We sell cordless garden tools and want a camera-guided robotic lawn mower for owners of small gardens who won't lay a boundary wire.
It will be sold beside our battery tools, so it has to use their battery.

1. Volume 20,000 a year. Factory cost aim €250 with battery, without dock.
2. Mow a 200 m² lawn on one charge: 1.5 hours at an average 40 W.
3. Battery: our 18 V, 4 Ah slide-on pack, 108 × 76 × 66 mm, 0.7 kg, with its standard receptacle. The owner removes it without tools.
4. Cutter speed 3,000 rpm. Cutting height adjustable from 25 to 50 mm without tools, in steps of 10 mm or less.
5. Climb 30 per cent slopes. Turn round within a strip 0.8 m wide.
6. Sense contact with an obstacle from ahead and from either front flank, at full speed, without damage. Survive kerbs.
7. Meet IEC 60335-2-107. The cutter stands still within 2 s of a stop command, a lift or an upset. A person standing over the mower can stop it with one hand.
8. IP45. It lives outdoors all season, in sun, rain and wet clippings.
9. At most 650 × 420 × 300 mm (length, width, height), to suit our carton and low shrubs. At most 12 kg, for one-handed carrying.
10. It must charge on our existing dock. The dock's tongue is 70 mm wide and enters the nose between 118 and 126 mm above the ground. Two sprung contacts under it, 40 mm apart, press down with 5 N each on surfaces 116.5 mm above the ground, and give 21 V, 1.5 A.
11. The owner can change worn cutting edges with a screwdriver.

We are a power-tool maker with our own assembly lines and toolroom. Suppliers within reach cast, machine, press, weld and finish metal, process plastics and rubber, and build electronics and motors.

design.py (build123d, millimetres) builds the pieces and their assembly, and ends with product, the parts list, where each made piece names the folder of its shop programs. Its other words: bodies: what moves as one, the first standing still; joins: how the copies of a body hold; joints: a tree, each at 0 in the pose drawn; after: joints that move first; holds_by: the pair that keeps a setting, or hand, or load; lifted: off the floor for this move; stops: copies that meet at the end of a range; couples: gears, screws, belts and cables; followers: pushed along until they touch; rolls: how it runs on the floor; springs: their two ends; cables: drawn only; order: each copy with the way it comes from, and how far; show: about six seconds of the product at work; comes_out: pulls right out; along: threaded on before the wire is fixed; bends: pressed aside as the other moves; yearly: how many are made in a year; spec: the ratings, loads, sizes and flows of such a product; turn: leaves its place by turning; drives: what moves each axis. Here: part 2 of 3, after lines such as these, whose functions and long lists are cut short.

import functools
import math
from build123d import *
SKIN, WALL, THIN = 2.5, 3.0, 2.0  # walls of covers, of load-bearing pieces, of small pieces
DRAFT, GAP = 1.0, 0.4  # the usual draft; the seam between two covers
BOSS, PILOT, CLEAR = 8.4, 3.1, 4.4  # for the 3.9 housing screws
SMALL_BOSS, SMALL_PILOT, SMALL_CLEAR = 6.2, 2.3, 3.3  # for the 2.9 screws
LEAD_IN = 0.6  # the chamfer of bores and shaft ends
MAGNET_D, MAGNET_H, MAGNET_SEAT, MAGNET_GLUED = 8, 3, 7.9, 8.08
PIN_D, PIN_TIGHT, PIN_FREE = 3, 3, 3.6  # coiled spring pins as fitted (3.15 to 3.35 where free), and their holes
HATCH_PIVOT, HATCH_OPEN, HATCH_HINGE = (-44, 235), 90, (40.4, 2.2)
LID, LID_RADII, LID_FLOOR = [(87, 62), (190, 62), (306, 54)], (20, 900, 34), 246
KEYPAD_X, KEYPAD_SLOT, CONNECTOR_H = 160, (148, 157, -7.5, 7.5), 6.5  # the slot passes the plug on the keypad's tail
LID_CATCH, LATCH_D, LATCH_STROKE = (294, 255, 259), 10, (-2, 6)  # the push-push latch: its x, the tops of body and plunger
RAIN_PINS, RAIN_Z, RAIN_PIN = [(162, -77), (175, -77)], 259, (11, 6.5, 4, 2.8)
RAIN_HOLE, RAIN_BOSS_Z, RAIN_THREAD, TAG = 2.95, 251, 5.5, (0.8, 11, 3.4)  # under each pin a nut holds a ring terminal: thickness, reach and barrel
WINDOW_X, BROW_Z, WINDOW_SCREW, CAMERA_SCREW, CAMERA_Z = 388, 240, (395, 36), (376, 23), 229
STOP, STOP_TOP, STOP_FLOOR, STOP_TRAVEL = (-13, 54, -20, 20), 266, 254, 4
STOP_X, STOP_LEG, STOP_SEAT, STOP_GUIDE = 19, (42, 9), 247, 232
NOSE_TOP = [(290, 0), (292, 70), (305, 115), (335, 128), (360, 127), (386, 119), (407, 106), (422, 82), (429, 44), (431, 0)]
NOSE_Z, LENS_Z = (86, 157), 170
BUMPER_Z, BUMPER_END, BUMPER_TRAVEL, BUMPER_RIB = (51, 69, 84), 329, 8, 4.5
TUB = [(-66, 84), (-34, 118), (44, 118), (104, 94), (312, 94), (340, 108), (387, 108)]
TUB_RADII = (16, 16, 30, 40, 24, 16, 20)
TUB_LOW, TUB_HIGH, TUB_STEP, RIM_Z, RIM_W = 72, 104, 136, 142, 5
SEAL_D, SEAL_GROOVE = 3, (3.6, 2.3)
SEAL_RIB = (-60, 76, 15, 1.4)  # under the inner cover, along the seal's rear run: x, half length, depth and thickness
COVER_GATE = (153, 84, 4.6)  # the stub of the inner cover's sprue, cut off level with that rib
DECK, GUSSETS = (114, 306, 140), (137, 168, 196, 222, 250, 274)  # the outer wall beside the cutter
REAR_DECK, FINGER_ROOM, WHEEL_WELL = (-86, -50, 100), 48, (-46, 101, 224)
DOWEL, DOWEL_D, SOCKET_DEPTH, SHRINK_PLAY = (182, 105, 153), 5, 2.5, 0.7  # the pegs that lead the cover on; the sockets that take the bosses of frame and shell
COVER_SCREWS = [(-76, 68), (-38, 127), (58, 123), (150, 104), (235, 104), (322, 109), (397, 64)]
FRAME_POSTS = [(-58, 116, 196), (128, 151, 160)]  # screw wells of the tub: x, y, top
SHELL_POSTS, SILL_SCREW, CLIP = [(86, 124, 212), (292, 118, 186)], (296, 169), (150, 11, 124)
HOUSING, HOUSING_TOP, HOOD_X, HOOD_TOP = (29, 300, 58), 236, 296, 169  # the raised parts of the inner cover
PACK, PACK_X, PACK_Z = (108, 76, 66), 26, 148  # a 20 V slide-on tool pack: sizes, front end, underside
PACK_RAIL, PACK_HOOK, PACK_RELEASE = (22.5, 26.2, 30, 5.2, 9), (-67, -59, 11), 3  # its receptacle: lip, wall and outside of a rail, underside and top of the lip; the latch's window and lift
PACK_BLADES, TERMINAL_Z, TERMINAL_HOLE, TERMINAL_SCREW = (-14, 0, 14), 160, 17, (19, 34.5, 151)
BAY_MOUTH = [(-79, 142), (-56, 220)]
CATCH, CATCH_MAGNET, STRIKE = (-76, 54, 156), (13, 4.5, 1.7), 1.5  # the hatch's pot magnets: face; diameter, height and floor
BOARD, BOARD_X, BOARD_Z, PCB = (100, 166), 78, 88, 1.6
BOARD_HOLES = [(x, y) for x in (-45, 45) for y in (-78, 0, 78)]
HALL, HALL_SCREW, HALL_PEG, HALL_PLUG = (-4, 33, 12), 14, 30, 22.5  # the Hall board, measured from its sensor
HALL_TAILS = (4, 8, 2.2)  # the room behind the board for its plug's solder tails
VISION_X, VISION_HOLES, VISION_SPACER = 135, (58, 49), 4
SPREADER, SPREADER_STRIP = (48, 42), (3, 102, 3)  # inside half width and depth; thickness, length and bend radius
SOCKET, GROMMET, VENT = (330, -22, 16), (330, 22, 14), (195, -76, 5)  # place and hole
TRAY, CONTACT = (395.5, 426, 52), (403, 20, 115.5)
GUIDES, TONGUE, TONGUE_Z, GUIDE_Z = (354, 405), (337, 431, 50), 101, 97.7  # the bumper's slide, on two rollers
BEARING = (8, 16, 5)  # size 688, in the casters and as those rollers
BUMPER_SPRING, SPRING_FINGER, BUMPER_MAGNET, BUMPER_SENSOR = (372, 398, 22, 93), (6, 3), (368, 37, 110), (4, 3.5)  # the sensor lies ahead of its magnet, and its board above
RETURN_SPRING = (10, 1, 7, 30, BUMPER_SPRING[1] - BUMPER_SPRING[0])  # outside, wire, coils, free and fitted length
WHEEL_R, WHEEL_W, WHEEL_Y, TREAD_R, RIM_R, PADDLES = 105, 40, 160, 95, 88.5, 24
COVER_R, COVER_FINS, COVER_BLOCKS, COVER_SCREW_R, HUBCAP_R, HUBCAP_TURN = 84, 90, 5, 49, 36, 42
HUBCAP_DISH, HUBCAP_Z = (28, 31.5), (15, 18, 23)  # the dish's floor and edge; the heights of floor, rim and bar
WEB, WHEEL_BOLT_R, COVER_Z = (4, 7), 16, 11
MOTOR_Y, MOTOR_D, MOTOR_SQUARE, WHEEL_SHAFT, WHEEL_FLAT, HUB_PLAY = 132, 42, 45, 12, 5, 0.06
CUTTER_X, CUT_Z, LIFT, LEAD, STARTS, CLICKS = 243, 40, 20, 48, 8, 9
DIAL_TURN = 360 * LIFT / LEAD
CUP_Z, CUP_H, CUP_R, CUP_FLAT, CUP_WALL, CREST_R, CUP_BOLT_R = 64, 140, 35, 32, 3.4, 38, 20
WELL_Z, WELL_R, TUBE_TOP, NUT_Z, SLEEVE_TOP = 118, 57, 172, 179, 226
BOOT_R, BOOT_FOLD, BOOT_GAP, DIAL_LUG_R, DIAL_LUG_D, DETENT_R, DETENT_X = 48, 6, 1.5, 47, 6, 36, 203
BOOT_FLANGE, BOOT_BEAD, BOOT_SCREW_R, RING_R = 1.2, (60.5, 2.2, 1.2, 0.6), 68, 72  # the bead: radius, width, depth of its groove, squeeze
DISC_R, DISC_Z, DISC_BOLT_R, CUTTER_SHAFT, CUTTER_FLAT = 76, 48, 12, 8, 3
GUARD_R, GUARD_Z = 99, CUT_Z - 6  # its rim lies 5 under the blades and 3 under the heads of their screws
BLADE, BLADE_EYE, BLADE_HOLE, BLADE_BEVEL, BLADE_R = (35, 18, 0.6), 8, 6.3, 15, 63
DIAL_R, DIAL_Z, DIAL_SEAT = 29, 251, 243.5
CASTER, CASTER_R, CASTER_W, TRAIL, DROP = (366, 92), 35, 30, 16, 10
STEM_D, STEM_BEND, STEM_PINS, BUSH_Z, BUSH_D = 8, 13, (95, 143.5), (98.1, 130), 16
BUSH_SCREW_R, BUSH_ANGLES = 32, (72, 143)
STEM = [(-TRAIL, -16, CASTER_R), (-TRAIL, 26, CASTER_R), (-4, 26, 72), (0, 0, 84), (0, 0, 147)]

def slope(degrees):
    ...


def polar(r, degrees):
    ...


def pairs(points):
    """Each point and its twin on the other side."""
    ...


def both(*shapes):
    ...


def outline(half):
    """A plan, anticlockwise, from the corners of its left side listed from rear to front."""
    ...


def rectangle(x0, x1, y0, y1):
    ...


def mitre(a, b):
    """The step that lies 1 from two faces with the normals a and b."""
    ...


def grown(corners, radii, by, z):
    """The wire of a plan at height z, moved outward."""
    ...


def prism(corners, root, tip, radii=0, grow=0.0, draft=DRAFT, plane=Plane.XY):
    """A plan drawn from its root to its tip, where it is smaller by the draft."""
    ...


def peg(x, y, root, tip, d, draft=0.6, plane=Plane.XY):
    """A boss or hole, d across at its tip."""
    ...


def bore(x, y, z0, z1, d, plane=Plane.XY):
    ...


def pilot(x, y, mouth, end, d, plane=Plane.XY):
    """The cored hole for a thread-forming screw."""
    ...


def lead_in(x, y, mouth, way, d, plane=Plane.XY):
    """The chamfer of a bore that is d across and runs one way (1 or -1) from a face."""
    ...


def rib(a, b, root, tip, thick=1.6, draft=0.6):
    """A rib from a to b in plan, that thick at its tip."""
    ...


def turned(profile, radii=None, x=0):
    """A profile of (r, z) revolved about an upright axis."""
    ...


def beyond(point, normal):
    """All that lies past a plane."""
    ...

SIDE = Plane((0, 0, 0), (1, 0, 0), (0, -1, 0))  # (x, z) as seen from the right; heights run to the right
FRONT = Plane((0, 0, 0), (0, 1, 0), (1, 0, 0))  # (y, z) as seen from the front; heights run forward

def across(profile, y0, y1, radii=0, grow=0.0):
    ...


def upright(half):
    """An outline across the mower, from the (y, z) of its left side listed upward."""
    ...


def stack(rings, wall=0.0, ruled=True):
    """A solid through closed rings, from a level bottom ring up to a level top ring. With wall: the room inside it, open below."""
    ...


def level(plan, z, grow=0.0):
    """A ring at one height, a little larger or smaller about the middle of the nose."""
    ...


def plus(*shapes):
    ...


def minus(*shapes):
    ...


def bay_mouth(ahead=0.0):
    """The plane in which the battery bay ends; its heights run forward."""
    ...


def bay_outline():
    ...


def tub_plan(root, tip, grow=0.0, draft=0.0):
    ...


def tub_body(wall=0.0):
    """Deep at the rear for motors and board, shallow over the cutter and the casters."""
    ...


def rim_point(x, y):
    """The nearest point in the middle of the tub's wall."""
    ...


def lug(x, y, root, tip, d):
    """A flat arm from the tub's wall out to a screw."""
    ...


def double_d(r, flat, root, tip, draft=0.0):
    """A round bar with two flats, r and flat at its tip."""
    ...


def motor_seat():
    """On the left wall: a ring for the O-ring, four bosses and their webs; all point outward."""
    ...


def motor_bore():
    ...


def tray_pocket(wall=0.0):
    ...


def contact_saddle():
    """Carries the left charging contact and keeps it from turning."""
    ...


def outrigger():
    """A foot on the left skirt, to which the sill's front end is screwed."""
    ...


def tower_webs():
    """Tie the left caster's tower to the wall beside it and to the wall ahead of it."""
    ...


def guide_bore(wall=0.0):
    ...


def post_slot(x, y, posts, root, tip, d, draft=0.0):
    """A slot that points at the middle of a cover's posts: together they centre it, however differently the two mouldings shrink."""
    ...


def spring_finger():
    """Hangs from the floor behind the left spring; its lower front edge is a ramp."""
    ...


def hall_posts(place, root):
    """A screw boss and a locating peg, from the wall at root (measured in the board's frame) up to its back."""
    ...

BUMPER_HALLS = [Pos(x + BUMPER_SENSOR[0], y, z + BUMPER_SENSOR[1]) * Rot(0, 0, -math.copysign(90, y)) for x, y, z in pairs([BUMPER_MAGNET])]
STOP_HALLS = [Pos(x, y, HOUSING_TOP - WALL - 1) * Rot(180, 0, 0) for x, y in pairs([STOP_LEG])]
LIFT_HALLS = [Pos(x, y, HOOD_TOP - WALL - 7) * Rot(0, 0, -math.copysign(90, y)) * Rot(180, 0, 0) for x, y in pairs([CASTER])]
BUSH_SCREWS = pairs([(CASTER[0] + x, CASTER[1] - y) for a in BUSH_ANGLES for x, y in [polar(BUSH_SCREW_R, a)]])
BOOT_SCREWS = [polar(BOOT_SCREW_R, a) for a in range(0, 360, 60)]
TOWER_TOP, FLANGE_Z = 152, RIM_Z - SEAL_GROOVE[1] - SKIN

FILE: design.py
@functools.cache
def make_tub():
    floor, flange = TUB_HIGH + WALL, FLANGE_Z
    posts = pairs(FRAME_POSTS + SHELL_POSTS)
    cutter = Pos(CUTTER_X, 0)
    with BuildPart() as tub:
        add(tub_body())
        # Rim with the seal's groove, screw lugs, and the wells that carry frame and shell
        plus(tub_plan(flange, RIM_Z, RIM_W, 0.6))
        plus(*(lug(x, y, flange, flange + WALL, 8) for x, y in pairs(COVER_SCREWS)), *(lug(x, y, flange, flange + WALL, 15) for x, y, _ in posts))
        plus(*(turned([(0, RIM_Z - 16), (BOSS / 2, RIM_Z - 16), (BOSS / 2 + 0.2, flange), (BOSS / 2, RIM_Z), (0, RIM_Z)]).moved(Pos(x, y)) for x, y in pairs(COVER_SCREWS)),
             *(peg(x, y, flange, z + SOCKET_DEPTH, 14.4) for x, y, z in posts), *(rib(rim_point(x, y), (x, y), flange + 1, flange - 16, 2) for x, y, _ in posts))
        plus(*both(*motor_seat()))
        # A deck on each side and at the rear, with skirts against thrown clippings; the rear one is open where fingers hook under the hatch
        x0, x1, y = DECK
        plus(*both(prism(rectangle(x0, x1, 92, y), flange, flange + WALL, draft=0), rib((x0 + 1, y - 2), (x1 - 1, y - 2), flange + 1, TUB_LOW, 2, 0.55),
                   *(rib((x, 91), (x, y - 2), flange + 1, TUB_LOW + 4, 1.6, 0.55) for x in (x0 + 2, x1 - 2)), *(rib((x, 91), (x, y - 2), flange + 1, TUB_HIGH + 2, 1.6, 0.55) for x in GUSSETS)))
        plus(*both(*outrigger()), *(turned([(0, flange + 1), (DOWEL_D / 2 + 0.1, flange + 1), (DOWEL_D / 2, RIM_Z + WALL + 1), (1.2, z), (0, z)]).moved(Pos(x, y)) for x, y, z in pairs([DOWEL])))
        x0, x1, y = REAR_DECK
        plus(prism(rectangle(x0, x1, -y, y), flange, flange + WALL, draft=0),
             *both(rib((x0 + 2, FINGER_ROOM - 1.5), (x0 + 2, y - 1), flange + 1, TUB_LOW, 2, 0.55), *(rib((x0 + 2, s), (TUB[0][0] + 4, s), flange + 1, TUB_LOW + 4, 1.6, 0.55) for s in (FINGER_ROOM, 80))))
        # The tray of the charging contacts
        x0, x1, y = TRAY
        plus(prism(rectangle(385.5, x1, -y - 2.4, y + 2.4), flange, TUB_HIGH, draft=0.6).cut(tray_pocket(), prism(rectangle(380, x0 - 2.2, 0.2 - y, y - 0.2), TUB_HIGH - 1, flange + 1, draft=0.6)),
             *(peg(x, s, floor - 1, z, SMALL_BOSS) for x, s, z in pairs([CONTACT])), *both(contact_saddle()))
        minus(tub_body(WALL))
        minus(tub_plan(RIM_Z - SEAL_GROOVE[1], RIM_Z + 1, 1 + SEAL_GROOVE[0] / 2).cut(tub_plan(RIM_Z - 5, RIM_Z + 2, 1 - SEAL_GROOVE[0] / 2)))
        # The cutter's guide, and blind bosses for the ring that clamps its boot
        plus(cutter * double_d(CREST_R + 3.3, CUP_FLAT + 3.3, WELL_Z + 1, TUBE_TOP, 0.55),
             *(cutter * peg(x, y, floor - 1, floor + 7, SMALL_BOSS) for x, y in BOOT_SCREWS),
             *(cutter * rib(polar(CREST_R + 2, a), polar(WELL_R + 1, a), WELL_Z + 1, WELL_Z + 24, 1.6) for a in (-150, -30, 30, 150)))
        # Caster towers, bumper guides, sensor domes, posts for the boards
        plus(*(peg(x, y, floor - 1, TOWER_TOP + SKIN, BUSH_D + 4.6) for x, y in pairs([CASTER])), *(peg(x, y, floor - 1, floor + 13, BOSS) for x, y in BUSH_SCREWS))
        plus(*both(*tower_webs()))
        plus(*(s for g in GUIDES for s in (bore(g, 0, floor - 1, GUIDE_Z, BEARING[0] - 0.05), peg(g, 0, floor - 1, GUIDE_Z + BEARING[2] + 0.2, 10.4), peg(g, 0, floor - 1, floor + 8.5, BOSS))),
             *(rib((a, s), (b, s), floor - 1, TONGUE_Z + 0.3, 2) for s in (-46, 46) for a, b in ((338, 382), (398, 423))))
        sx, _, sy, sz = BUMPER_SPRING
        mx, my, mz = BUMPER_MAGNET
        dome = rectangle(mx - BUMPER_TRAVEL - 6.8, mx + 6.5, my - 7.4, my + 7.4)
        plus(*both(spring_finger(), rib((sx - 1, sy), (sx + 12, sy), floor - 1, sz + RETURN_SPRING[0] / 2 + 0.6, 2), prism(dome, floor - 1, mz + 1 + THIN, 4, SKIN)))
        plus(*(s for place in BUMPER_HALLS for s in hall_posts(place, floor - 1 - place.position.Z)),
             *(peg(BOARD_X + x, y, TUB_LOW + 1, BOARD_Z, SMALL_BOSS) for x, y in BOARD_HOLES))
        # Floor ribs, posts for cable ties, and one for the clip of the cutter's lead
        plus(*(rib((-62, y), (TUB_STEP - 1, y), TUB_LOW + 1, TUB_LOW + WALL + 6, 1.7) for y in (-52, 52)), *(rib((x, -88), (x, 88), TUB_LOW + 1, TUB_LOW + WALL + 6, 1.7) for x in (-40, 58, 98)),
             *(rib((x, -91), (x, 91), floor - 1, floor + 14, 1.7) for x in (165, 318)), *(rib((TUB_STEP + 9, y), (317, y), floor - 1, floor + 13, 1.7) for y in (-82, -70, 70, 82)),
             *(peg(x, y, floor - 1, floor + 20, 4) for x, y in pairs([(150, 70), (200, 70), (300, 70)])), peg(*CLIP[:2], floor - 1, CLIP[2], SMALL_BOSS))
        minus(guide_bore(), cutter * prism(rectangle(-50, -30, -4.5, 4.5), WELL_Z + WALL + 1, TUBE_TOP + 1, draft=-1))
        minus(cutter * double_d(CREST_R + 0.25 - LEAD_IN, CUP_FLAT + 0.25 - LEAD_IN, TUBE_TOP + 0.1, TUBE_TOP - 2 * LEAD_IN, 45))
        bead, width, depth, _ = BOOT_BEAD
        minus(turned(rectangle(bead - width / 2 - 0.4, bead + width / 2 + 0.4, TUB_HIGH - 1, TUB_HIGH + depth), x=CUTTER_X), *(cutter * pilot(x, y, TUB_HIGH - 1, floor + 5, SMALL_PILOT) for x, y in BOOT_SCREWS))
        minus(*(peg(x, y, TUB_HIGH - 1, TOWER_TOP, BUSH_D - 0.8) for x, y in pairs([CASTER])), *both(prism(dome, TUB_HIGH - 1, mz + 1, 4)))
        minus(*(peg(x, y, flange - 18, z - WALL, 9.4) for x, y, z in posts))
        for root, tip, d, draft in ((-5, 1, CLEAR, 0), (0, SOCKET_DEPTH + 1, BOSS + 0.4, DRAFT), (SOCKET_DEPTH - 1, SOCKET_DEPTH + 0.5, BOSS + 0.2, 45)):
            minus(*(post_slot(x, y, group, z + root, z + tip, d, draft) for group in (FRAME_POSTS, SHELL_POSTS) for x, y, z in pairs(group)))
        minus(*both(lead_in(0, WHEEL_R, -MOTOR_Y, 1, MOTOR_D + 0.7, SIDE)))
        minus(*both(motor_bore(), *(pilot(a * MOTOR_SQUARE / 2, WHEEL_R + b * MOTOR_SQUARE / 2, -MOTOR_Y - 1, 13 - MOTOR_Y, PILOT, SIDE) for a in (-1, 1) for b in (-1, 1))))
        minus(*(pilot(x, y, RIM_Z + 1, RIM_Z - 14, PILOT) for x, y in pairs(COVER_SCREWS)), *(pilot(x, y, TUB_HIGH - 1, floor + 11, PILOT) for x, y in BUSH_SCREWS),
              *(pilot(g, 0, GUIDE_Z - 1, floor + 6.5, PILOT) for g in GUIDES),
              *(pilot(BOARD_X + x, y, BOARD_Z + 1, TUB_LOW + WALL, SMALL_PILOT) for x, y in BOARD_HOLES), *(place * pilot(HALL_SCREW, 0, 1, -8.6, SMALL_PILOT) for place in BUMPER_HALLS),
              *(pilot(x, y, z + 1, z - 10, SMALL_PILOT) for x, y, z in [*pairs([CONTACT]), CLIP]), *(post_slot(x, y, FRAME_POSTS, TUB_LOW - 1, TUB_LOW + WALL + 1, SMALL_CLEAR) for x, y in pairs([SILL_SCREW])))
    return tub.part


def cover_room(wall=0.0):
    """The housing over the height unit and the hood over the casters."""
    x0, x1, y = HOUSING
    hood = tub_plan(RIM_Z + 1 - 2 * wall, HOOD_TOP - wall, -wall, 1.5) & beyond((HOOD_X + wall - 12, 0, RIM_Z), (1, 0, -0.03))
    return prism(rectangle(x0, x1, -y, y), RIM_Z + 1 - 2 * wall, HOUSING_TOP - wall, (5, 24, 24, 5), -wall).fuse(hood)


def bay_room(wall=0.0):
    return prism(bay_outline(), PACK_X + 3 + wall, -110, 4, wall, -0.55, FRONT)


def terminal_window():
    return peg(0, TERMINAL_Z, PACK_X, HOUSING[0] + WALL + 2, TERMINAL_HOLE, plane=FRONT)


def hatch_lugs():
    (x, z), (y, half) = HATCH_PIVOT, HATCH_HINGE
    side = across([(x - 7, 216), (x + 8, 216), (x + 3.4, z + 3.4), (x - 3.4, z + 3.4)], 30, 50, (0, 0, 3.4, 3.4))
    stop = prism(rectangle(x - 8, x - 3.6, y - half - 5, y), 217, z - 9, draft=0.6)
    return both(side & prism(rectangle(x - 20, x + 20, y - half, y + half), 216, 245, grow=0.2, draft=0.6), stop)


@functools.cache
def make_cover():
    top, roof = RIM_Z + WALL, HOUSING_TOP - WALL
    mouth, bay_top = bay_mouth(), PACK_Z + PACK[2] + 2 + WALL
    vision = [(VISION_X + a * VISION_HOLES[0] / 2, b * VISION_HOLES[1] / 2) for a in (-1, 1) for b in (-1, 1)]
    with BuildPart() as cover:
        add(tub_plan(RIM_Z, top, RIM_W))
        plus(*(lug(x, y, RIM_Z, top, 10) for x, y in pairs(COVER_SCREWS)), *(lug(x, y, RIM_Z, top, 11) for x, y, _ in pairs([DOWEL])), prism(rectangle(BAY_MOUTH[0][0] - 1, -60, -60, 60), RIM_Z, top, draft=0))
        plus(cover_room())
        # The battery bay, with the hatch's hinge lugs and magnet seats, and two props for the shell
        bay = prism(rectangle(-90, HOUSING[0] + 3, -PACK[1] / 2 - 5.8, PACK[1] / 2 + 5.8), RIM_Z + 1, bay_top + 0.5, draft=0.6)
        plus(bay & beyond(mouth.origin, mouth.z_dir))
        plus(*hatch_lugs(), *(rib((-18, y), (-6, y), bay_top - 1, STOP_FLOOR - SKIN, 2) for y in (-18, 18)))
        seat, y, z = CATCH[0] + CATCH_MAGNET[1], *CATCH[1:]
        plus(*both(prism(rectangle(seat - 0.4, seat + 2.6, y - 12, y + 9.5), RIM_Z + 1, z + 9, draft=0.55), prism(rectangle(seat + 1, seat + 10.5, y - 2.9, y + 2.9), RIM_Z + 1, z + 3.2, draft=0.55)))
        minus(*both(bore(y, z, seat - 2, seat, CATCH_MAGNET[0] + 0.4, FRONT), pilot(y, z, seat - 1, seat + 9, SMALL_PILOT, FRONT)))
        # A rib that keeps the bay's floor down on the seal between the two rear screws; the sprue's stub
        x, y, depth, thick = SEAL_RIB
        plus(rib((x, -y), (x, y), RIM_Z + 1, RIM_Z - depth, thick), peg(*COVER_GATE[:2], RIM_Z + 1, RIM_Z - depth, COVER_GATE[2], DRAFT))
        # The inner walls of the wheel wells
        x0, x1, z = WHEEL_WELL
        plus(*(tub_plan(top - 1, z, -1.2, 0.55).cut(tub_plan(top - 2, z + 1, -4.6, -0.55)) & prism(rectangle(x0, x1, -130, 130), RIM_Z, z + 2, draft=0.6)).solids())
        plus(*both(*(rib((x, HOUSING[2] - 2.5), (x, 92), top - 1, top + 60, 1.4).cut(beyond((x, 92, top + 4), (0, 3, 2))) for x in GUSSETS[:2] + GUSSETS[3:5] + (60, 98))))
        minus(cover_room(WALL).cut(beyond((HOUSING[0] + WALL, 0, RIM_Z), (-1, 0, slope(DRAFT)))))
        minus(bay_room(), across([(-100, RIM_Z - 1), (-100, top + 1), (mouth.origin.X + 1.2, top + 1), (mouth.origin.X - 0.3, RIM_Z - 1)], -61, 61))
        plus(*(peg(y, z, PACK_X + 4, x, SMALL_BOSS, plane=FRONT) for x, y, z in pairs([TERMINAL_SCREW])))
        minus(terminal_window(), *(pilot(y, z, x - 1, x + 8, SMALL_PILOT, FRONT) for x, y, z in pairs([TERMINAL_SCREW])), bore(*HATCH_PIVOT, -50, 50, PIN_TIGHT, SIDE))
        # The dial shaft's bearing, its two stops, and the boss of the detent
        stop = DIAL_TURN + math.degrees(2 * math.asin(DIAL_LUG_D / 2 / DIAL_LUG_R))
        plus(peg(CUTTER_X, 0, roof + 1, SLEEVE_TOP + WALL + 0.3, 21), peg(CUTTER_X, 0, roof + 1, HOUSING_TOP + 5, 21),
             *(peg(CUTTER_X + x, y, roof + 1, SLEEVE_TOP, DIAL_LUG_D - 0.05) for x, y in pairs([polar(DIAL_LUG_R, stop)])),
             peg(DETENT_X, -DETENT_R, roof + 1, HOUSING_TOP + 7, SMALL_BOSS), prism(rectangle(DETENT_X - 9, DETENT_X + 5, -DETENT_R - 6, -DETENT_R + 6), roof - 0.8, roof + 1, draft=0), bore(DETENT_X - 6, -DETENT_R, roof - 2.4, roof, 1.9))
        minus(peg(CUTTER_X, 0, 220, HOUSING_TOP + 3, 16.15), bore(CUTTER_X, 0, 220, 250, 13.4), pilot(DETENT_X, -DETENT_R, roof - 1, HOUSING_TOP + 5.8, SMALL_PILOT))
        minus(peg(CUTTER_X, 0, SLEEVE_TOP + WALL, SLEEVE_TOP + WALL + 3, 16, 20))  # the lead-in for the O-ring
        # Posts for the sensor and vision boards; holes for screws, socket, grommet and vent; a hole and a slot for the tub's pegs
        plus(*(s for place in STOP_HALLS for s in hall_posts(place, -2)), *(place * peg(HALL_SCREW, 0, -2, -10, SMALL_BOSS) for place in STOP_HALLS),
             *(s for place in LIFT_HALLS for s in hall_posts(place, -8)), *(peg(x, y, roof + 1, roof - 8, SMALL_BOSS) for x, y in vision))
        minus(*(place * pilot(HALL_SCREW, 0, 1, -8.5, SMALL_PILOT) for place in STOP_HALLS + LIFT_HALLS), *(pilot(x, y, roof - 9, roof + 0.6, SMALL_PILOT) for x, y in vision))
        minus(*(bore(x, y, RIM_Z - 1, top + 1, CLEAR) for x, y in pairs(COVER_SCREWS)), *(bore(x, y, RIM_Z - 1, HOOD_TOP + 1, d) for x, y, d in (SOCKET, GROMMET, VENT)))
        (x, y, _), r = DOWEL, DOWEL_D / 2 + 0.2
        minus(bore(x, -y, RIM_Z - 1, top + 1, 2 * r), prism(rectangle(x - r, x + r, y - r - 0.6, y + r + 0.6), RIM_Z - 1, top + 1, r - 0.05, draft=0))
        # Pockets in the roof for the solder tails of the stop sensors' plugs
        length, width, depth = HALL_TAILS
        minus(*(place * prism(rectangle(HALL_PLUG - length / 2, HALL_PLUG + length / 2, -width / 2, width / 2), -depth, 0, 1.5, draft=-20) for place in STOP_HALLS))
    return cover.part


@functools.cache
def make_seal():
    path = grown(outline(TUB), TUB_RADII + TUB_RADII[::-1], 1, RIM_Z - SEAL_GROOVE[1] + SEAL_D / 2)
    with BuildPart() as seal:
        with BuildSketch(Plane(path @ 0, z_dir=path % 0)):
            Circle(SEAL_D / 2)
        sweep(path=path)
    return seal.part


def strip(line, thick, width, radius):
    """A bent strip along x: its underside follows a line of (x, z), with that inner radius at each bend."""
    p = [Vector(v) for v in line]
    normals = [Vector(0, 0, 1).cross(b - a).normalized() for a, b in zip(p, p[1:])]
    top = [v + mitre(normals[max(k - 1, 0)], normals[min(k, len(p) - 2)]) * thick for k, v in enumerate(p)]
    rises = [a.cross(b).Z > 0 for a, b in zip(normals, normals[1:])]
    radii = [0, *(radius + thick * r for r in rises), 0, 0, *(radius + thick * (not r) for r in rises[::-1]), 0]
    return across([(v.X, v.Y) for v in p + top[::-1]], -width / 2, width / 2, radii)


CONTACT_LINE, CONTACT_STRIP = [(-5, 0), (17, 0), (17 + 7 * math.cos(math.radians(30)), -3.5)], (1, 10, 1.5)
DETENT_STRIP, DETENT_HOLES, DETENT_DIP, DETENT_KNEE, NOTCH = (0.6, 12, 2.4), [(0, SMALL_CLEAR), (-6, 2.1)], 4.4, 2.8, (2.2, 1.5)
DETENT_LINE = [(-9, 0), (6, 0), *((CUTTER_X - DETENT_X + k * DETENT_KNEE / slope(40), abs(k) * DETENT_KNEE - DETENT_DIP) for k in (-1, 0, 1))]


@functools.cache
def make_contact():
    with BuildPart() as contact:
        add(strip(CONTACT_LINE, *CONTACT_STRIP))
        minus(bore(0, 0, -1, 2, SMALL_CLEAR))
    return contact.part


@functools.cache
def make_detent():
    with BuildPart() as detent:
        add(strip(DETENT_LINE, *DETENT_STRIP))
        minus(*(bore(x, 0, -1, 2, d) for x, d in DETENT_HOLES))
    return detent.part


@functools.cache
def make_spreader():
    """An aluminium channel on the vision processor, drawn across the mower."""
    half, depth = SPREADER
    with BuildPart() as spreader:
        add(strip([(-half, -depth), (-half, 0), (half, 0), (half, -depth)], *SPREADER_STRIP))
        minus(*(bore(a * VISION_HOLES[1] / 2, b * VISION_HOLES[0] / 2, -1, 5, SMALL_CLEAR) for a in (-1, 1) for b in (-1, 1)))
    return spreader.part


@functools.cache
def make_main_board():
    with BuildPart() as board:
        with BuildSketch():
            RectangleRounded(*BOARD, 3)
            with Locations(*BOARD_HOLES):
                Circle(1.6, mode=Mode.SUBTRACT)
        extrude(amount=PCB)
    return board.part


@functools.cache
def make_hall_board():
    with BuildPart() as board:
        with BuildSketch():
            with Locations(((HALL[0] + HALL[1]) / 2, 0)):
                Rectangle(HALL[1] - HALL[0], HALL[2])
            with Locations((HALL_SCREW, 0)):
                Circle(1.6, mode=Mode.SUBTRACT)
            with Locations((HALL_PEG, 0)):
                Circle(1.1, mode=Mode.SUBTRACT)
        extrude(amount=PCB)
    return board.part


# ================================================================ Drive wheels; z runs outward from the middle of the tread
def circle_of(r, count, start=0.0):
    return [polar(r, start + 360 * k / count) for k in range(count)]


def d_hole(d, flat, z0, z1):
    """A shaft or its hole with one flat."""
    return bore(0, 0, z0, z1, d).cut(beyond((flat, 0, 0), (1, 0, 0)))


def d_shaft(d, flat, root, tip):
    """A motor's shaft, chamfered at its tip."""
    shaft = d_hole(d, flat, root, tip).solid()
    return shaft.chamfer(LEAD_IN, None, shaft.edges().filter_by_position(Axis.Z, tip - 0.01, tip + 0.01))


COVER_SCREWS_AT = circle_of(COVER_SCREW_R, COVER_BLOCKS, 28)


@functools.cache
def make_rim():
    half, (z0, z1) = WHEEL_W / 2, WEB
    with BuildPart() as rim:
        add(turned([(10.1, z0 + LEAD_IN), (10.1 + LEAD_IN, z0), (RIM_R - 3.6, z0), (RIM_R - 3.3, -half), (RIM_R - 0.2, -half), (RIM_R, 0), (RIM_R - 0.2, half), (RIM_R - 3.6, half), (RIM_R - 3.8, z1), (10.1, z1)]))
        # Ribs, keys for the tread and holes
        plus(*(turned([(r - 1.1, z0 + 1), (r + 1.1, z0 + 1), (r + 0.8, -16), (r - 0.8, -16)]) for r in (25, 62)), *(rib(polar(25, a), polar(RIM_R - 1.5, a), z0 + 1, -15, 1.7) for a in range(10, 370, 36)))
        plus(*(prism(rectangle(RIM_R - 1, RIM_R + 1.5, -4, 4), -1, 1, draft=0).moved(Rot(0, 0, a)) for a in range(0, 360, 30)))
        minus(*(bore(x, y, 0, 10, CLEAR) for x, y in circle_of(WHEEL_BOLT_R, 3, 60)), *(bore(x, y, 0, 10, SMALL_CLEAR) for x, y in COVER_SCREWS_AT))
    return rim.part


@functools.cache
def make_tread():
    half, pitch = WHEEL_W / 2, 360 / PADDLES
    paddle = [(TREAD_R - 1.5, -3.3), (WHEEL_R, -1.1), (WHEEL_R, 1.1), (TREAD_R - 1.5, 3.3)]
    with BuildPart() as tread:
        add(turned([(RIM_R - 1, -half), (TREAD_R - 0.3, -half), (TREAD_R, 0), (TREAD_R - 0.3, half), (RIM_R - 1, half)]))
        plus(*(prism(paddle, 0, side * half, (0, 0.6, 0.6, 0), draft=0.6).moved(Rot(0, 0, pitch * (k + (side < 0) / 2))) for side in (-1, 1) for k in range(PADDLES)))
        minus(make_rim())
    return tread.part


def wheel_cover_body(wall=0.0):
    return turned([(HUBCAP_R + 0.8 + wall, COVER_Z - wall), (COVER_R - wall, COVER_Z - wall), (COVER_R - 0.2 - wall, 18.5 - wall), (63, 14.5 - wall), (56 - wall / 2, 22 - wall), (42 + wall / 2, 22 - wall), (HUBCAP_R + 1 + wall, 18 - wall / 2)])


def cover_blocks(wall=0.0):
    """The plain pads among the fins."""
    pad = prism([polar(53, -14), polar(67, -12), polar(67.5, 0), polar(67, 12), polar(53, 14)], 12 - 2 * wall, 21 - wall, grow=-wall, draft=6)
    return [pad.moved(Rot(0, 0, 28 + 360 * k / COVER_BLOCKS)) for k in range(COVER_BLOCKS)]


@functools.cache
def make_wheel_cover():
    side = [(56.8, 20.4), (62.8, 13.7), (COVER_R - 0.6, 17.5), (COVER_R - 0.9, 20.3), (64, 17.3), (58.8, 20.6), (56.9, 20.6)]  # down the inner slope, and out to the rim
    fin = Plane.XZ * prism(side, -3, 3, draft=0) & prism([(55, -2.1), (90, -0.6), (90, 3.4), (55, 0.3)], 13, 22, draft=2)
    with BuildPart() as cover:
        add(wheel_cover_body())
        plus(*(fin.moved(Rot(0, 0, 360 * k / COVER_FINS)) for k in range(COVER_FINS)))
        plus(*cover_blocks())
        minus(wheel_cover_body(THIN), *cover_blocks(THIN))
        plus(*(peg(x, y, 21, WEB[1], SMALL_BOSS - 0.6) for x, y in COVER_SCREWS_AT))
        minus(*(pilot(x, y, WEB[1] - 1, 20, SMALL_PILOT) for x, y in COVER_SCREWS_AT))
    return cover.part


def hubcap_body(wall=0.0):
    """A dish with a rim, and the bar across it."""
    r, (inner, edge), (floor, rim, top) = HUBCAP_R + 0.4, HUBCAP_DISH, HUBCAP_Z
    dish = turned([(0, WEB[1] - wall), (r + 0.1 - 0.8 * wall, WEB[1] - wall), (r - 0.85 * wall, rim - wall), (edge + 0.35 * wall, rim - wall), (inner + 0.35 * wall, floor - wall), (0, floor - wall)])
    return [dish, prism(rectangle(2.5 - r, r - 2.5, -8.5, 8.5), floor - 1 - wall, top - wall, 2.5, -0.85 * wall, 10)]


@functools.cache
def make_hubcap():
    r = HUBCAP_R + 0.4
    with BuildPart() as cap:
        plus(*hubcap_body())
        minus(*hubcap_body(THIN))
        # Three barbs that catch under the cover's bore and let go to a pull on the bar
        barb = turned([(r - 0.5, WEB[1]), (r + 0.2, WEB[1]), (r + 0.9, 10.1), (r + 0.9, 10.4), (r - 0.5, 11.8)]) & prism(rectangle(0, 50, -4, 4), 0, 20, draft=0)
        plus(*(barb.moved(Rot(0, 0, a)) for a in (90, 210, 330)))
    return cap.part


def hub(d, flat, levels, bolt_r):
    """A sintered hub: (diameter, from, to) for boss, flange and spigot."""
    with BuildPart() as part:
        for across_it, z0, z1 in levels:
            add(bore(0, 0, z0, z1, across_it))
        minus(d_hole(d + HUB_PLAY, flat + HUB_PLAY / 2, -30, 70), *(bore(x, y, -30, 70, 4) for x, y in circle_of(bolt_r, 3, 60)))
    return part.part


WHEEL_HUB = [(20, -13, -2), (44, -2, WEB[0]), (20, WEB[0], WEB[1] + 0.5)]
DISC_HUB = [(14, DISC_Z - 0.5, DISC_Z + WALL), (33, DISC_Z + WALL, DISC_Z + 8), (14, DISC_Z + 8, CUP_Z - 1)]


@functools.cache
def make_wheel_hub():
    return hub(WHEEL_SHAFT, WHEEL_FLAT, WHEEL_HUB, WHEEL_BOLT_R)


# ================================================================ Cutter and height unit, about their axis
def thread(profile, middle, angle, span):
    """One piece of a right-hand thread: a profile of (r, dz) led so far round, about a height and an angle."""
    rise = LEAD * span / 360
    path = Wire([Edge.make_helix(LEAD, rise, CUP_R)])
    ridge = Solid.sweep(Face(Wire.make_polygon([(r, 0, z) for r, z in profile])), path, is_frenet=True)
    return ridge.moved(Pos(0, 0, middle - rise / 2) * Rot(0, 0, angle - span / 2))


PITCH = LEAD / STARTS
RIDGE = [(CUP_R - 0.5, -2.2), (CREST_R, -0.8), (CREST_R, 0.8), (CUP_R - 0.5, 2.2)]
LUG = [(CUP_R + 0.3, -0.75), (CREST_R + 1, -2.23), (CREST_R + 1, 2.23), (CUP_R + 0.3, 0.75)]
LUG_SPAN, CABLE_Z = 34, CUP_Z + 81
CUP_BOLTS, CUP_GATE = circle_of(CUP_BOLT_R, 4, 45), (18, 0)


def cup_room():
    return double_d(CUP_R - CUP_WALL, CUP_FLAT - CUP_WALL, CUP_Z + CUP_H + 1, CUP_Z + WALL, 0.55)


def lead_slot():
    """The motor's lead, with its plug on, is laid down this slot into the grommet's hole."""
    return prism(outline([(-45, 2.9), (-30, 2.6)]), CABLE_Z, CUP_Z + CUP_H, draft=0)


@functools.cache
def make_cup():
    top = CUP_Z + CUP_H
    flats = prism([(-45, 0.8 - CUP_FLAT), (0, -CUP_FLAT), (45, 0.8 - CUP_FLAT), (45, CUP_FLAT - 0.8), (0, CUP_FLAT), (-45, CUP_FLAT - 0.8)], CUP_Z - 1, top, draft=0)
    with BuildPart() as cup:
        add(bore(0, 0, CUP_Z, top + 5, 2 * CUP_R))
        plus(*(thread(RIDGE, NUT_Z + PITCH * (k + 0.5), a, 140) for a in (0, 180) for k in range(-4, 5)))
        plus(*(prism(rectangle(y - 1.2, y + 1.2, CUP_Z + 28, CUP_Z + 76), s * 24, s * 40, grow=0.2, plane=FRONT).cut(bore(0, 0, 0, 200, 100) - bore(0, 0, 0, 200, 2 * CREST_R)) for s in (-1, 1) for y in (-20, 20)))
        add(flats, mode=Mode.INTERSECT, clean=False)
        minus(cup_room(), bore(0, 0, CUP_Z - 1, CUP_Z + 5, 20.2), bore(0, CABLE_Z, -45, -25, 8, FRONT), *(bore(x, y, CUP_Z - 1, CUP_Z + 5, CLEAR) for x, y in CUP_BOLTS))
        minus(lead_slot())
        minus(turned([(r, CUP_Z + WALL + z) for r, z in rectangle(23.3, 26, -1.5, 1)]))  # the groove of the motor's O-ring
    return cup.part


@functools.cache
def make_sleeve():
    r = CREST_R + 0.3
    with BuildPart() as sleeve:
        add(turned([(r + 0.1, TUBE_TOP), (r + 3.2, TUBE_TOP), (r + 2.7, SLEEVE_TOP), (r + 0.5, SLEEVE_TOP), (r, NUT_Z)]))
        plus(*(thread(LUG, NUT_Z, 360 * k / STARTS, LUG_SPAN) for k in range(STARTS)))
        minus(*(prism(rectangle(35, 45, -4.1, 4.1), SLEEVE_TOP - 3, SLEEVE_TOP + 1, draft=0).moved(Rot(0, 0, a)) for a in (0, 110, 250)))
    return sleeve.part


@functools.cache
def make_dial_shaft():
    z, r = SLEEVE_TOP, CREST_R + 0.8
    notch = across([(-2 * NOTCH[0], z + WALL + NOTCH[1]), (0, z + WALL - NOTCH[1]), (2 * NOTCH[0], z + WALL + NOTCH[1])], -DETENT_R - 10, -DETENT_R + 7)
    with BuildPart() as shaft:
        add(turned([(0, z), (r - 2, z), (r - 1.9, z - 1.8), (r - 0.35, z - 1.8), (r - 0.3, z), (r + 4.2, z), (r + 4.2, z + WALL), (8.05, z + WALL), (7.95, HOUSING_TOP + 0.6), (6.55, HOUSING_TOP + 0.6), (6.45, DIAL_SEAT), (0, DIAL_SEAT)]))
        plus(double_d(5, 3.75, DIAL_SEAT - 1, DIAL_Z + 4, 0.6).moved(Rot(0, 0, 90)))
        plus(*(prism(rectangle(r - 0.7, r + 2.5, -4, 4), z - 2.8, z + 1, draft=0).moved(Rot(0, 0, a)) for a in (0, 110, 250)))
        plus(bore(DIAL_LUG_R, 0, z, z + WALL, DIAL_LUG_D), prism(rectangle(r, DIAL_LUG_R, -2.6, 2.6), z, z + WALL, draft=0))
        minus(*(notch.moved(Rot(0, 0, DIAL_TURN * (2 * k / (CLICKS - 1) - 1))) for k in range(CLICKS)))
        minus(peg(0, 0, z - 1, HOUSING_TOP + 4.5, 8.4), peg(0, 0, z, DIAL_Z + 2, 4))
    return shaft.part


@functools.cache
def make_dial():
    """A disc with a bar to grip. Its flange lies under the cap, which keeps it on the shaft."""
    z, low, foot = DIAL_Z, DIAL_SEAT, DIAL_SEAT - 2.8
    bar = rectangle(-DIAL_R + 2, DIAL_R - 2, -9.5, 9.5)
    with BuildPart() as dial:
        add(turned([(0, foot), (DIAL_R + 3.5, foot), (DIAL_R + 3.5, foot + THIN), (DIAL_R, foot + THIN), (DIAL_R - 0.2, z), (0, z)], (0, 0, 0, 0, 1.5, 0)))
        plus(prism(bar, z - 1, z + 9, 5, draft=8))
        minus(peg(0, 0, foot - 1, z - THIN, 2 * (DIAL_R - THIN - 0.2), 1.5), prism(bar, z - 3, z + 7, 5, 0.3 - THIN, 8))
        plus(peg(0, 0, z + 8, low, 15.4))  # the socket, keyed by the shaft's flats
        minus(double_d(5.04, 3.79, low - 1, z + 7, 0.6).moved(Rot(0, 0, 90)))
    return dial.part


def boot_line(out):
    """The folds as (r, z) from the guard up to the flange, so far outside their middle."""
    low, high, flanks = CUP_Z + 2, TUB_HIGH - 4, 7
    return [(BOOT_R - BOOT_FOLD * (-1) ** k + out, low + (high - low) * k / flanks) for k in range(flanks + 1)]

@functools.cache
def make_boot():
    """The guard clamps its foot to the cup, and the ring its beaded flange to the tub."""
    (bead, width, depth, squeeze), outside, inside, foot = BOOT_BEAD, boot_line(1.4), boot_line(-1.4), CUP_Z - BOOT_GAP - 0.4
    under, top = TUB_HIGH - BOOT_FLANGE, TUB_HIGH + depth + squeeze
    flange = [(outside[-1][0], under), (bead + width / 2, under), (bead + width / 2 - 0.1, top), (bead - width / 2 + 0.1, top), (bead - width / 2, TUB_HIGH), (outside[-1][0] - 1.6, TUB_HIGH)]
    with BuildPart() as boot:
        add(turned([(29, foot), (outside[0][0] - 0.7, foot), *outside, *flange, *inside[::-1], (inside[0][0] - 0.4, CUP_Z), (29, CUP_Z)]))
    return boot.part


@functools.cache
def make_boot_ring():
    """Its lip keeps it stiff between the screws."""
    inner, low, seat, step = WELL_R - 0.5, TUB_HIGH - WALL, TUB_HIGH - BOOT_FLANGE, BOOT_BEAD[0] + BOOT_BEAD[1] / 2 + 0.4
    with BuildPart() as clamp:
        add(turned([(inner + 0.2, low - 7), (inner + 2.2, low - 7), (inner + 2.4, low), (RING_R, low), (RING_R, TUB_HIGH), (step, TUB_HIGH), (step, seat), (inner, seat)]))
        minus(*(bore(x, y, low - 1, TUB_HIGH + 1, SMALL_CLEAR) for x, y in BOOT_SCREWS))
    return clamp.part


def guard_body(wall=0.0):
    return turned([(0, GUARD_Z - wall), (GUARD_R - wall + 0.03 * wall, GUARD_Z - wall), (GUARD_R - 0.4 - wall, CUT_Z + 12 - wall / 2), (74 - wall / 5, CUP_Z - BOOT_GAP - wall), (0, CUP_Z - BOOT_GAP - wall)], (0, 0, 6 - wall, 10 - wall, 0))


@functools.cache
def make_guard():
    with BuildPart() as guard:
        add(guard_body())
        plus(bore(0, 0, CUP_Z - 2, CUP_Z, 56))
        minus(guard_body(SKIN), bore(0, 0, CUP_Z - 6, CUP_Z + 1, 28), *(bore(x, y, CUP_Z - 6, CUP_Z + 1, CLEAR) for x, y in CUP_BOLTS))
        minus(bore(*CUP_GATE, CUP_Z - 6, CUP_Z + 1, 10))  # room for the cup's gate mark
        minus(prism([(-60, GUARD_Z - 1), (60, GUARD_Z - 1), (48, CUT_Z + 7), (-48, CUT_Z + 7)], 60, 110, draft=0, plane=FRONT))  # the grass comes in here
    return guard.part


BLADE_PIVOTS = circle_of(BLADE_R, 3)
BLADE_SEAT = CUT_Z + 0.8


@functools.cache
def make_disc():
    z, low = DISC_Z, CUT_Z + 3
    with BuildPart() as disc:
        add(turned([(7.1, z), (24, z), (50, low), (DISC_R, low), (DISC_R, low + WALL), (50.3, low + WALL), (24.3, z + WALL), (7.1 + LEAD_IN, z + WALL), (7.1, z + WALL - LEAD_IN)]))
        plus(*(turned([(0, BLADE_SEAT), (5, BLADE_SEAT), (5.4, low + 1), (5, low + 6), (0, low + 6)]).moved(Pos(x, y)) for x, y in BLADE_PIVOTS))
        plus(*(rib(polar(26, a), polar(BLADE_R - 3, a), low + 1.5, z + 2.5, 1.8).cut(turned([(0, 30), (50.1, 30), (50.1, low + 1.5), (24.1, z + 1.5), (0, z + 1.5)])) for a in range(0, 360, 60)))
        minus(*(bore(x, y, 30, 60, 5) for x, y in BLADE_PIVOTS), *(bore(x, y, 30, 60, CLEAR) for x, y in circle_of(DISC_BOLT_R, 3, 60)))
    return disc.part


@functools.cache
def make_disc_hub():
    return hub(CUTTER_SHAFT, CUTTER_FLAT, DISC_HUB, DISC_BOLT_R)


@functools.cache
def make_blade():
    length, width, thick = BLADE
    back = thick / slope(BLADE_BEVEL)
    with BuildPart() as blade:
        with BuildSketch(FRONT.offset(-BLADE_EYE)):
            Polygon((-width / 2, 0), (width / 2, 0), (width / 2 - back, thick), (back - width / 2, thick), align=None)
        extrude(amount=length)
        minus(bore(0, 0, -1, 2, BLADE_HOLE))
    return blade.part


# ================================================================ Casters, about the swivel
@functools.cache
def make_stem():
    with BuildPart() as stem:
        with BuildLine() as line:
            FilletPolyline(*STEM, radius=STEM_BEND)
        with BuildSketch(Plane(STEM[0], z_dir=(0, 1, 0))):
            Circle(STEM_D / 2)
        sweep(path=line.wire())
        minus(*(bore(0, z, -6, 6, PIN_D, SIDE) for z in STEM_PINS))
    return stem.part


@functools.cache
def make_caster_wheel():
    """z runs along its axle."""
    half, r = CASTER_W / 2, CASTER_R
    side = [(7.1, 5), (7.97, 5), (7.97, 7.8), (8.15, 10), (10.35, 10), (10.5, 1.3), (r - 3.6, 1.3), (r - 3.4, half), (r - 1.6, half), (r - 0.4, 10)]
    with BuildPart() as wheel:
        add(turned([(7, 0), *side, (r, 0), *((a, -z) for a, z in side[::-1])]))
        plus(*(rib(polar(10, a), polar(r - 2.5, a), 0, s * 7, 1.4) for a in range(0, 360, 60) for s in (-1, 1)))
    return wheel.part


@functools.cache
def make_bush():
    z0, z1 = BUSH_Z
    span = BUSH_ANGLES[1] - BUSH_ANGLES[0]
    screws = [polar(BUSH_SCREW_R, a) for a in (0, span)]
    with BuildPart() as bush:
        add(turned([(0, z0), (BUSH_D / 2 - 0.2, z0), (BUSH_D / 2, TUB_HIGH - 1), (BUSH_D / 2, TUB_HIGH + 1), (6.7, TUB_HIGH + 1.5), (6.4, z1), (0, z1)]))
        plus(prism([polar(8, span / 2 + 180), *screws], TUB_HIGH - WALL, TUB_HIGH, (5, 0.3, 0.3), 6.5, 0))
        plus(*(rib((0, 0), polar(BUSH_D / 2 - 0.3, a), z1 - 1, TUB_HIGH, 1.6, -0.5) & peg(0, 0, TUB_HIGH, z1, BUSH_D - 0.5) for a in range(0, 360, 90)))
        minus(turned([(0, z0 - 1), (4.06, z0 - 1), (4.06, z0 + 7), (4.3, z1 + 1), (0, z1 + 1)]), *(bore(x, y, 95, 110, CLEAR) for x, y in screws))
    return bush.part


@functools.cache
def make_magnet_cap():
    """Pinned to the stem: it shuts the magnet in, and hangs on the bush when the mower is lifted."""
    z0, top, r = BUSH_Z[1] + DROP, STEM[-1][2] + MAGNET_H, STEM_D / 2 + 0.05
    with BuildPart() as cap:
        add(peg(0, 0, z0, top + 1, 12))
        minus(turned([(0, z0), (r + 0.4, z0), (r + 0.08, z0 + 0.6), (r, top), (0, top)]), bore(0, STEM_PINS[1], -8, 8, PIN_D + 0.1, SIDE))
    return cap.part


@functools.cache
def make_rain_pin():
    """Its shank is knurled where the cap grips it, and ends in an M3 thread; drawn plain"""
    with BuildPart() as pin:
        length, head, high, dome = RAIN_PIN
        add(turned([(0, -length), (PIN_D / 2, -length), (PIN_D / 2, 0), (head / 2, 0), (head / 2, high), (0, high)], (0, 0.3, 0, 0.2, dome, 0)))
    return pin.part


# ================================================================ Bought pieces, to their outside sizes
def solid_of(*shapes, less=()):
    with BuildPart() as part:
        add(list(shapes))
        if less:
            add(list(less), mode=Mode.SUBTRACT)
    return part.part


def block(x0, x1, y0, y1, z0, z1, radius=0):
    return prism(rectangle(x0, x1, y0, y1), z0, z1, radius, draft=0)


def ring(inner, outer, z0, z1):
    return solid_of(bore(0, 0, z0, z1, outer), less=[bore(0, 0, z0 - 1, z1 + 1, inner)])


def pan_screw(d, length, head, high, tip):
    point = 0.8 * d if tip < d / 2 else 0.12 * d
    body = turned([(0, -length), (tip / 2, -length), (d / 2, point - length), (d / 2, 0), (head / 2, 0), (head / 2, high / 2), (head / 3, high), (0, high)])
    return solid_of(body, less=[block(-a * d, a * d, -b * d, b * d, high / 2, high + 1) for a, b in ((0.45, 0.1), (0.1, 0.45))])


def o_ring(inner, cord):
    return solid_of(Solid.make_torus((inner + cord) / 2, cord / 2))


def make_gearmotor():
    """In the wheel's frame: flange, bearing nose, planetary gear, motor."""
    z, half = MOTOR_Y - WHEEL_Y, MOTOR_SQUARE / 2
    groove = ring(44.3, 49.7, z - 1, z + 1.5)
    return solid_of(block(-half - 5, half + 5, -half - 5, half + 5, z, z + 4, 5), bore(0, 0, z, z + 14, 28), bore(0, 0, z - 52, z, MOTOR_D), bore(0, 0, z - 92, z, MOTOR_D - 3), bore(0, 0, z - 97, z, MOTOR_D - 8),
                    less=[groove, bore(0, 0, z - 16, z + 15, 14.06), *(bore(a * half, b * half, z - 1, z + 5, CLEAR) for a in (-1, 1) for b in (-1, 1))])


def make_gearmotor_shaft():
    z = MOTOR_Y - WHEEL_Y
    return solid_of(bore(0, 0, z - 15.9, WHEEL_HUB[0][1], 14), d_shaft(WHEEL_SHAFT, WHEEL_FLAT, WHEEL_HUB[0][1], WEB[1]), less=[bore(0, 0, WEB[1] - 14, WEB[1] + 1, 5)])


def make_cutter_motor():
    z = CUP_Z + WALL
    return solid_of(bore(0, 0, z, z + 54, 53), bore(0, 0, z - WALL, z + 58, 20), less=[bore(0, 0, z - 5, z + 6, 10.06), bore(0, 0, z + 6, z + 50, 30.06), *(bore(x, y, z - 1, z + 8, 4) for x, y in CUP_BOLTS)])


def make_cutter_rotor():
    z = CUP_Z + WALL
    return solid_of(bore(0, 0, z + 6.1, z + 49.9, 30), bore(0, 0, DISC_HUB[2][2], z + 7, 10), d_shaft(CUTTER_SHAFT, CUTTER_FLAT, DISC_HUB[2][2], DISC_Z), less=[bore(0, 0, DISC_Z - 1, DISC_Z + 13, 4)])


def make_blade_screw():
    return solid_of(turned([(0, -3.9), (3, -3.9), (5, -2.6), (5, -1.5), (3, -1.5), (3, 0), (2, 0), (2, 7), (0, 7)]), less=[block(-a, a, -b, b, -5, -2.4) for a, b in ((2, 0.5), (0.5, 2))])


def pack_latch(room=0):
    """The pack's sprung slider: thumb piece, arm, and a hook with a ramp; or the room that it moves in."""
    rear, (x0, x1, y), z, play = PACK_X - PACK[0] - 3, PACK_HOOK, PACK_Z + 1, 0.1 * room
    under = [(rear, z - 4), (x1 - 1, z - 4)] if room else [(rear, z + 3), (rear + 5, z), (x0 + 0.2, z), (x0 + 0.2, z - 3.5), (x0 + 2, z - 3.5), (x1 - 1, z)]
    over = [(x, z + high + PACK_RELEASE * room) for x, high in ((x1 - 1, 5), (rear + 7, 5), (rear + 7, 14), (rear, 14))]
    return across(under + over, 1 - y - play, y - 1 + play, grow=play)


def make_pack():
    """Its foot runs under the receptacle's lips; the slots for the blades lie between the rails."""
    (length, width, high), (lip, wall, _, under, over) = PACK, PACK_RAIL
    x0, x1, z = PACK_X - length, PACK_X, PACK_Z
    side = across([(x0 + 5, z), (x1, z), (x1, z + high), (x0 + 24, z + high), (x0 + 1, z + high - 26), (x0, z + 14)], -50, 50, (0, 1, 3, 6, 6, 6))
    section = upright([(wall - 0.2, z), (wall - 0.2, z + under - 0.2), (lip - 0.2, z + under - 0.2), (lip - 0.2, z + over + 0.2), (width / 2, z + over + 0.2), (width / 2, z + high)])
    return solid_of(side & prism(section, x0 - 1, x1 + 1, (0, 0, 0, 0, 3, 5, 5, 3, 0, 0, 0, 0), draft=0, plane=FRONT),
                    less=[pack_latch(room=1), *(block(x1 - 13, x1 + 1, y - 0.9, y + 0.9, z - 1, z + over - 1) for y in PACK_BLADES)])


def make_pack_latch():
    return solid_of(pack_latch())


def make_terminal():
    """The pack maker's receptacle: a plate with two undercut rails and the latch's window, three blades, and a flange whose O-ring seals the leads' way."""
    (lip, wall, outside, under, over), (x0, x1, y), (ear_x, ear_y, ear_z) = PACK_RAIL, PACK_HOOK, TERMINAL_SCREW
    x, z, floor, end = PACK_X, PACK_Z, RIM_Z + WALL, HOUSING[0]
    rail = prism([(wall, z - 1), (outside, z - 1), (outside, z + over), (lip, z + over), (lip, z + under), (wall, z + under)], x1 + 3, end, draft=0, plane=FRONT)
    foot = block(x0 - 5, x0 - 1, -outside, outside, floor - (end - x0 + 1) * slope(0.55), z)
    return solid_of(block(x0 - 5, end, -outside, outside, floor, z), foot, block(x, end, -outside, outside, floor, 2 * TERMINAL_Z - floor), bore(0, TERMINAL_Z, x + 1, x + 14, TERMINAL_HOLE - 0.4, FRONT),
                    *both(rail, block(ear_x - 3, ear_x, outside - 1, ear_y + 4, ear_z - 4, ear_z + 4)), *(block(x - 12, x, s - 0.5, s + 0.5, z + 1.5, z + over - 1.5) for s in PACK_BLADES),
                    less=[block(x0, x1, -y, y, floor - 2, z + 1), Pos(end, 0, TERMINAL_Z) * REARWARD * ring(19.3, 24.7, 0, 1.5), *both(bore(ear_y, ear_z, ear_x - 4, ear_x + 1, SMALL_CLEAR, FRONT))])


def make_lid_latch():
    """Snaps into the floor of the lid's pocket."""
    r, top, under = LATCH_D / 2, LID_CATCH[1], LID_FLOOR - SKIN
    barbs = turned([(r - 1, under - 3), (r, under - 3), (r + 0.45, under - 0.3), (r + 0.45, under), (r - 1, under)]) & block(-10, 10, -1.5, 1.5, under - 4, under + 1)
    return solid_of(bore(0, 0, HOUSING_TOP + 2, top, LATCH_D), bore(0, 0, LID_FLOOR, LID_FLOOR + 1, LATCH_D + 3), *barbs.solids(), less=[bore(0, 0, LID_FLOOR - 3 + LATCH_STROKE[0], top + 1, 6.1)])


def make_latch_plunger():
    return solid_of(bore(0, 0, LID_FLOOR - 3, LID_CATCH[2], 6))


def make_camera():
    x, y = CAMERA_SCREW
    return solid_of(block(x - 12, x + 12, -17, 17, CAMERA_Z - 11, BROW_Z, 3), block(x - 5, x + 5, -y - 5, y + 5, BROW_Z - 2, BROW_Z, 3), bore(0, CAMERA_Z, x, x + 19, 16, FRONT), bore(0, CAMERA_Z, x, x + 25, 14, FRONT),
                    bore(0, CAMERA_Z, x - 19, x, 8, FRONT), less=[bore(x, s, 230, 250, SMALL_CLEAR) for s in (-y, y)])


def make_camera_plug():
    return solid_of(turned([(4, 0.5), (5.5, 0.5), (5.5, 10), (4.6, 11), (4.6, 20), (3, 26), (0, 26), (0, 7), (4, 7)]))


def inline_connector(length, width):
    """A sealed plug in its socket, which is stuck down by its back."""
    return solid_of(block(0, length / 2, -width / 2, width / 2, 0, CONNECTOR_H, 1), block(1, length, 0.8 - width / 2, width / 2 - 0.8, 0, CONNECTOR_H - 0.8, 1))


def make_ring_terminal():
    thick, reach, barrel = TAG
    return solid_of(bore(0, 0, 0, thick, 5.6), block(0, 6, -1.2, 1.2, 0, thick), bore(0, barrel / 2 + 0.1, 4.5, reach, barrel, FRONT), less=[bore(0, 0, -1, 2, 3.2)])


def make_small_nut():
    return solid_of(prism(circle_of(3.15, 6), 0, 2.4, draft=0), less=[bore(0, 0, -1, 3, PIN_D)])


def make_vision():
    """Processor, thermal pad and spacers on top, sockets below."""
    (x, y), z = VISION_HOLES, -VISION_SPACER
    corners = [(a * x / 2, b * y / 2) for a in (-1, 1) for b in (-1, 1)]
    return solid_of(block(-x / 2 - 4, x / 2 + 4, -y / 2 - 4, y / 2 + 4, z - PCB, z, 3), block(-14, 14, -14, 14, z, 0), *(bore(*c, z, 0, 6) for c in corners),
                    block(-16, 16, -18, 18, z - 4.5, z), block(24, 32, -14, 14, z - 7, z), block(-32, -24, -10, 10, z - 7, z), less=[bore(*c, -10, 1, SMALL_CLEAR) for c in corners])


def make_keypad():
    return solid_of(block(-32, 32, -42, 42, 0, 0.8, 5), *(bore(x, y, 0, 1.3, 14) for x in (-14, 14) for y in (-20, 20)))


def make_light_strip():
    outer, inner = (stack([level(NOSE_TOP, z, g) for z in (NOSE_Z[1], NOSE_Z[1] + 8)]) for g in (-3.2, -5.8))
    return solid_of(outer.cut(inner.moved(Pos(0, 0, -1)), inner.moved(Pos(0, 0, 1)), beyond((388, 0, 0), (-1, 0, 0))))


GROMMET_HOLES = circle_of(3, 2, 90)


def make_grommet():
    """Its neck is larger than the hole, and its bores smaller than the leads. It comes on the charging lead, whose plug passes the hole."""
    r = GROMMET[2] / 2
    return solid_of(turned([(0, -WALL - 2), (r + 1, -WALL - 2), (r + 2, -WALL), (r + 0.4, -WALL), (r + 0.4, 0), (r + 2.5, 0), (r + 2, 2.5), (0, 2.5)]), less=[bore(x, y, -8, 5, 2.1) for x, y in GROMMET_HOLES])


def make_cup_grommet():
    """Slit along one side, to go round the lead; drawn closed"""
    return solid_of(turned([(2.3, -5), (4.1, -5), (5, -3.1), (4.1, -3.1), (4.1, 0), (5.5, 0), (5.5, 1.5), (2.3, 1.5)]))


def make_vent():
    r = VENT[2] / 2 + 0.25
    return solid_of(turned([(1.2, -6), (2.2, -6), (r + 0.35, -WALL - 0.3), (r + 0.35, -WALL), (r, -WALL), (r, 0), (5.5, 0), (5.5, 3), (4.5, 4), (0, 4), (0, 2), (1.2, 2)]))


def make_socket():
    return solid_of(bore(0, 0, -13, 0, SOCKET[2]), bore(0, 0, 0, 2, 20), bore(0, 0, 2, 9, SOCKET[2]))


def make_socket_nut():
    return solid_of(prism(circle_of(11, 6), -WALL - 3, -WALL, draft=0), less=[bore(0, 0, -10, 0, SOCKET[2])])


def make_harness_plug():
    return solid_of(turned([(8, 2.5), (9.75, 2.5), (9.75, 14), (8.5, 15), (8.5, 28), (5.5, 36), (0, 36), (0, 9), (8, 9)]))


def make_clip():
    """A P-clip: its screw at the origin, its eye behind it."""
    return solid_of(block(-9, 5, -5, 5, 0, 2.4), bore(-9, 3.7, -5, 5, 7.4, SIDE), less=[bore(-9, 3.7, -6, 6, 5, SIDE), bore(0, 0, -1, 3, SMALL_CLEAR)])


def make_catch_magnet():
    d, high, floor = CATCH_MAGNET
    return solid_of(bore(0, 0, 0, high, d), less=[bore(0, 0, -1, high, 3.5), bore(0, 0, floor, high + 1, 6.5)])


def make_push_ring():
    return solid_of(turned([(STEM_D / 2, 0), (5.1, 0), (7.5, 1), (7.5, 1.3), (5.1, 0.3), (STEM_D / 2, 0.3)]))


# ================================================================ Where things stand
UP, REARWARD, SIDEWAYS = Rot(180, 0, 0), Rot(0, -90, 0), Rot(90, 0, 0)  # for a screw from below, a screw from behind, a pin across
WHEELS = [Pos(0, s * WHEEL_Y, WHEEL_R) * Rot(-90 * s, 0, 0) for s in (-1, 1)]  # right, left
CASTERS = [Pos(x, y) for x, y in pairs([CASTER])]
AXLES = [place * Pos(-TRAIL, 0, CASTER_R) * SIDEWAYS for place in CASTERS]
CUTTER = Pos(CUTTER_X, 0)
HALLS = BUMPER_HALLS + STOP_HALLS + LIFT_HALLS
DETENT_AT = Pos(DETENT_X, -DETENT_R, HOUSING_TOP - WALL - 0.8 - DETENT_STRIP[0])
VISION_AT = Pos(VISION_X, 0, HOUSING_TOP - WALL - 8 - SPREADER_STRIP[0])
CAMERA_PLUG = Pos(CAMERA_SCREW[0] - 12, 0, CAMERA_Z) * REARWARD
KEYPAD_CONNECTOR, LIGHT_CONNECTOR = Pos(KEYPAD_X + 5, 0, LID_FLOOR - SKIN) * UP, Pos(422, 0, NOSE_Z[1]) * Rot(0, 0, 180)
RAIN_TAGS = [Pos(x, y, RAIN_BOSS_Z) * Rot(0, 0, turn) * UP for (x, y), turn in zip(RAIN_PINS, (38, 25))]
CONTACT_TAGS = [Pos(x, y, z + CONTACT_STRIP[0]) * Rot(0, 0, math.copysign(90, y)) for x, y, z in pairs([CONTACT])]
SQUARE = [(a, b) for a in (-1, 1) for b in (-1, 1)]
STOP_SPRING = (16, 1.2, 3, 22, STOP_TOP - SKIN - STOP_SEAT)  # outside, wire, coils, free and fitted length


def make_stop_spring():
    return ring(STOP_SPRING[0] - 2 * STOP_SPRING[1], STOP_SPRING[0], 0, STOP_SPRING[4])


def make_bumper_spring():
    return ring(RETURN_SPRING[0] - 2 * RETURN_SPRING[1], RETURN_SPRING[0], 0, RETURN_SPRING[4])


def spring_pin(length):
    return solid_of(turned([(1, 0), (1.3, 0), (PIN_D / 2, 0.5), (PIN_D / 2, length - 0.5), (1.3, length), (1, length)]).moved(Pos(0, 0, -length / 2)))
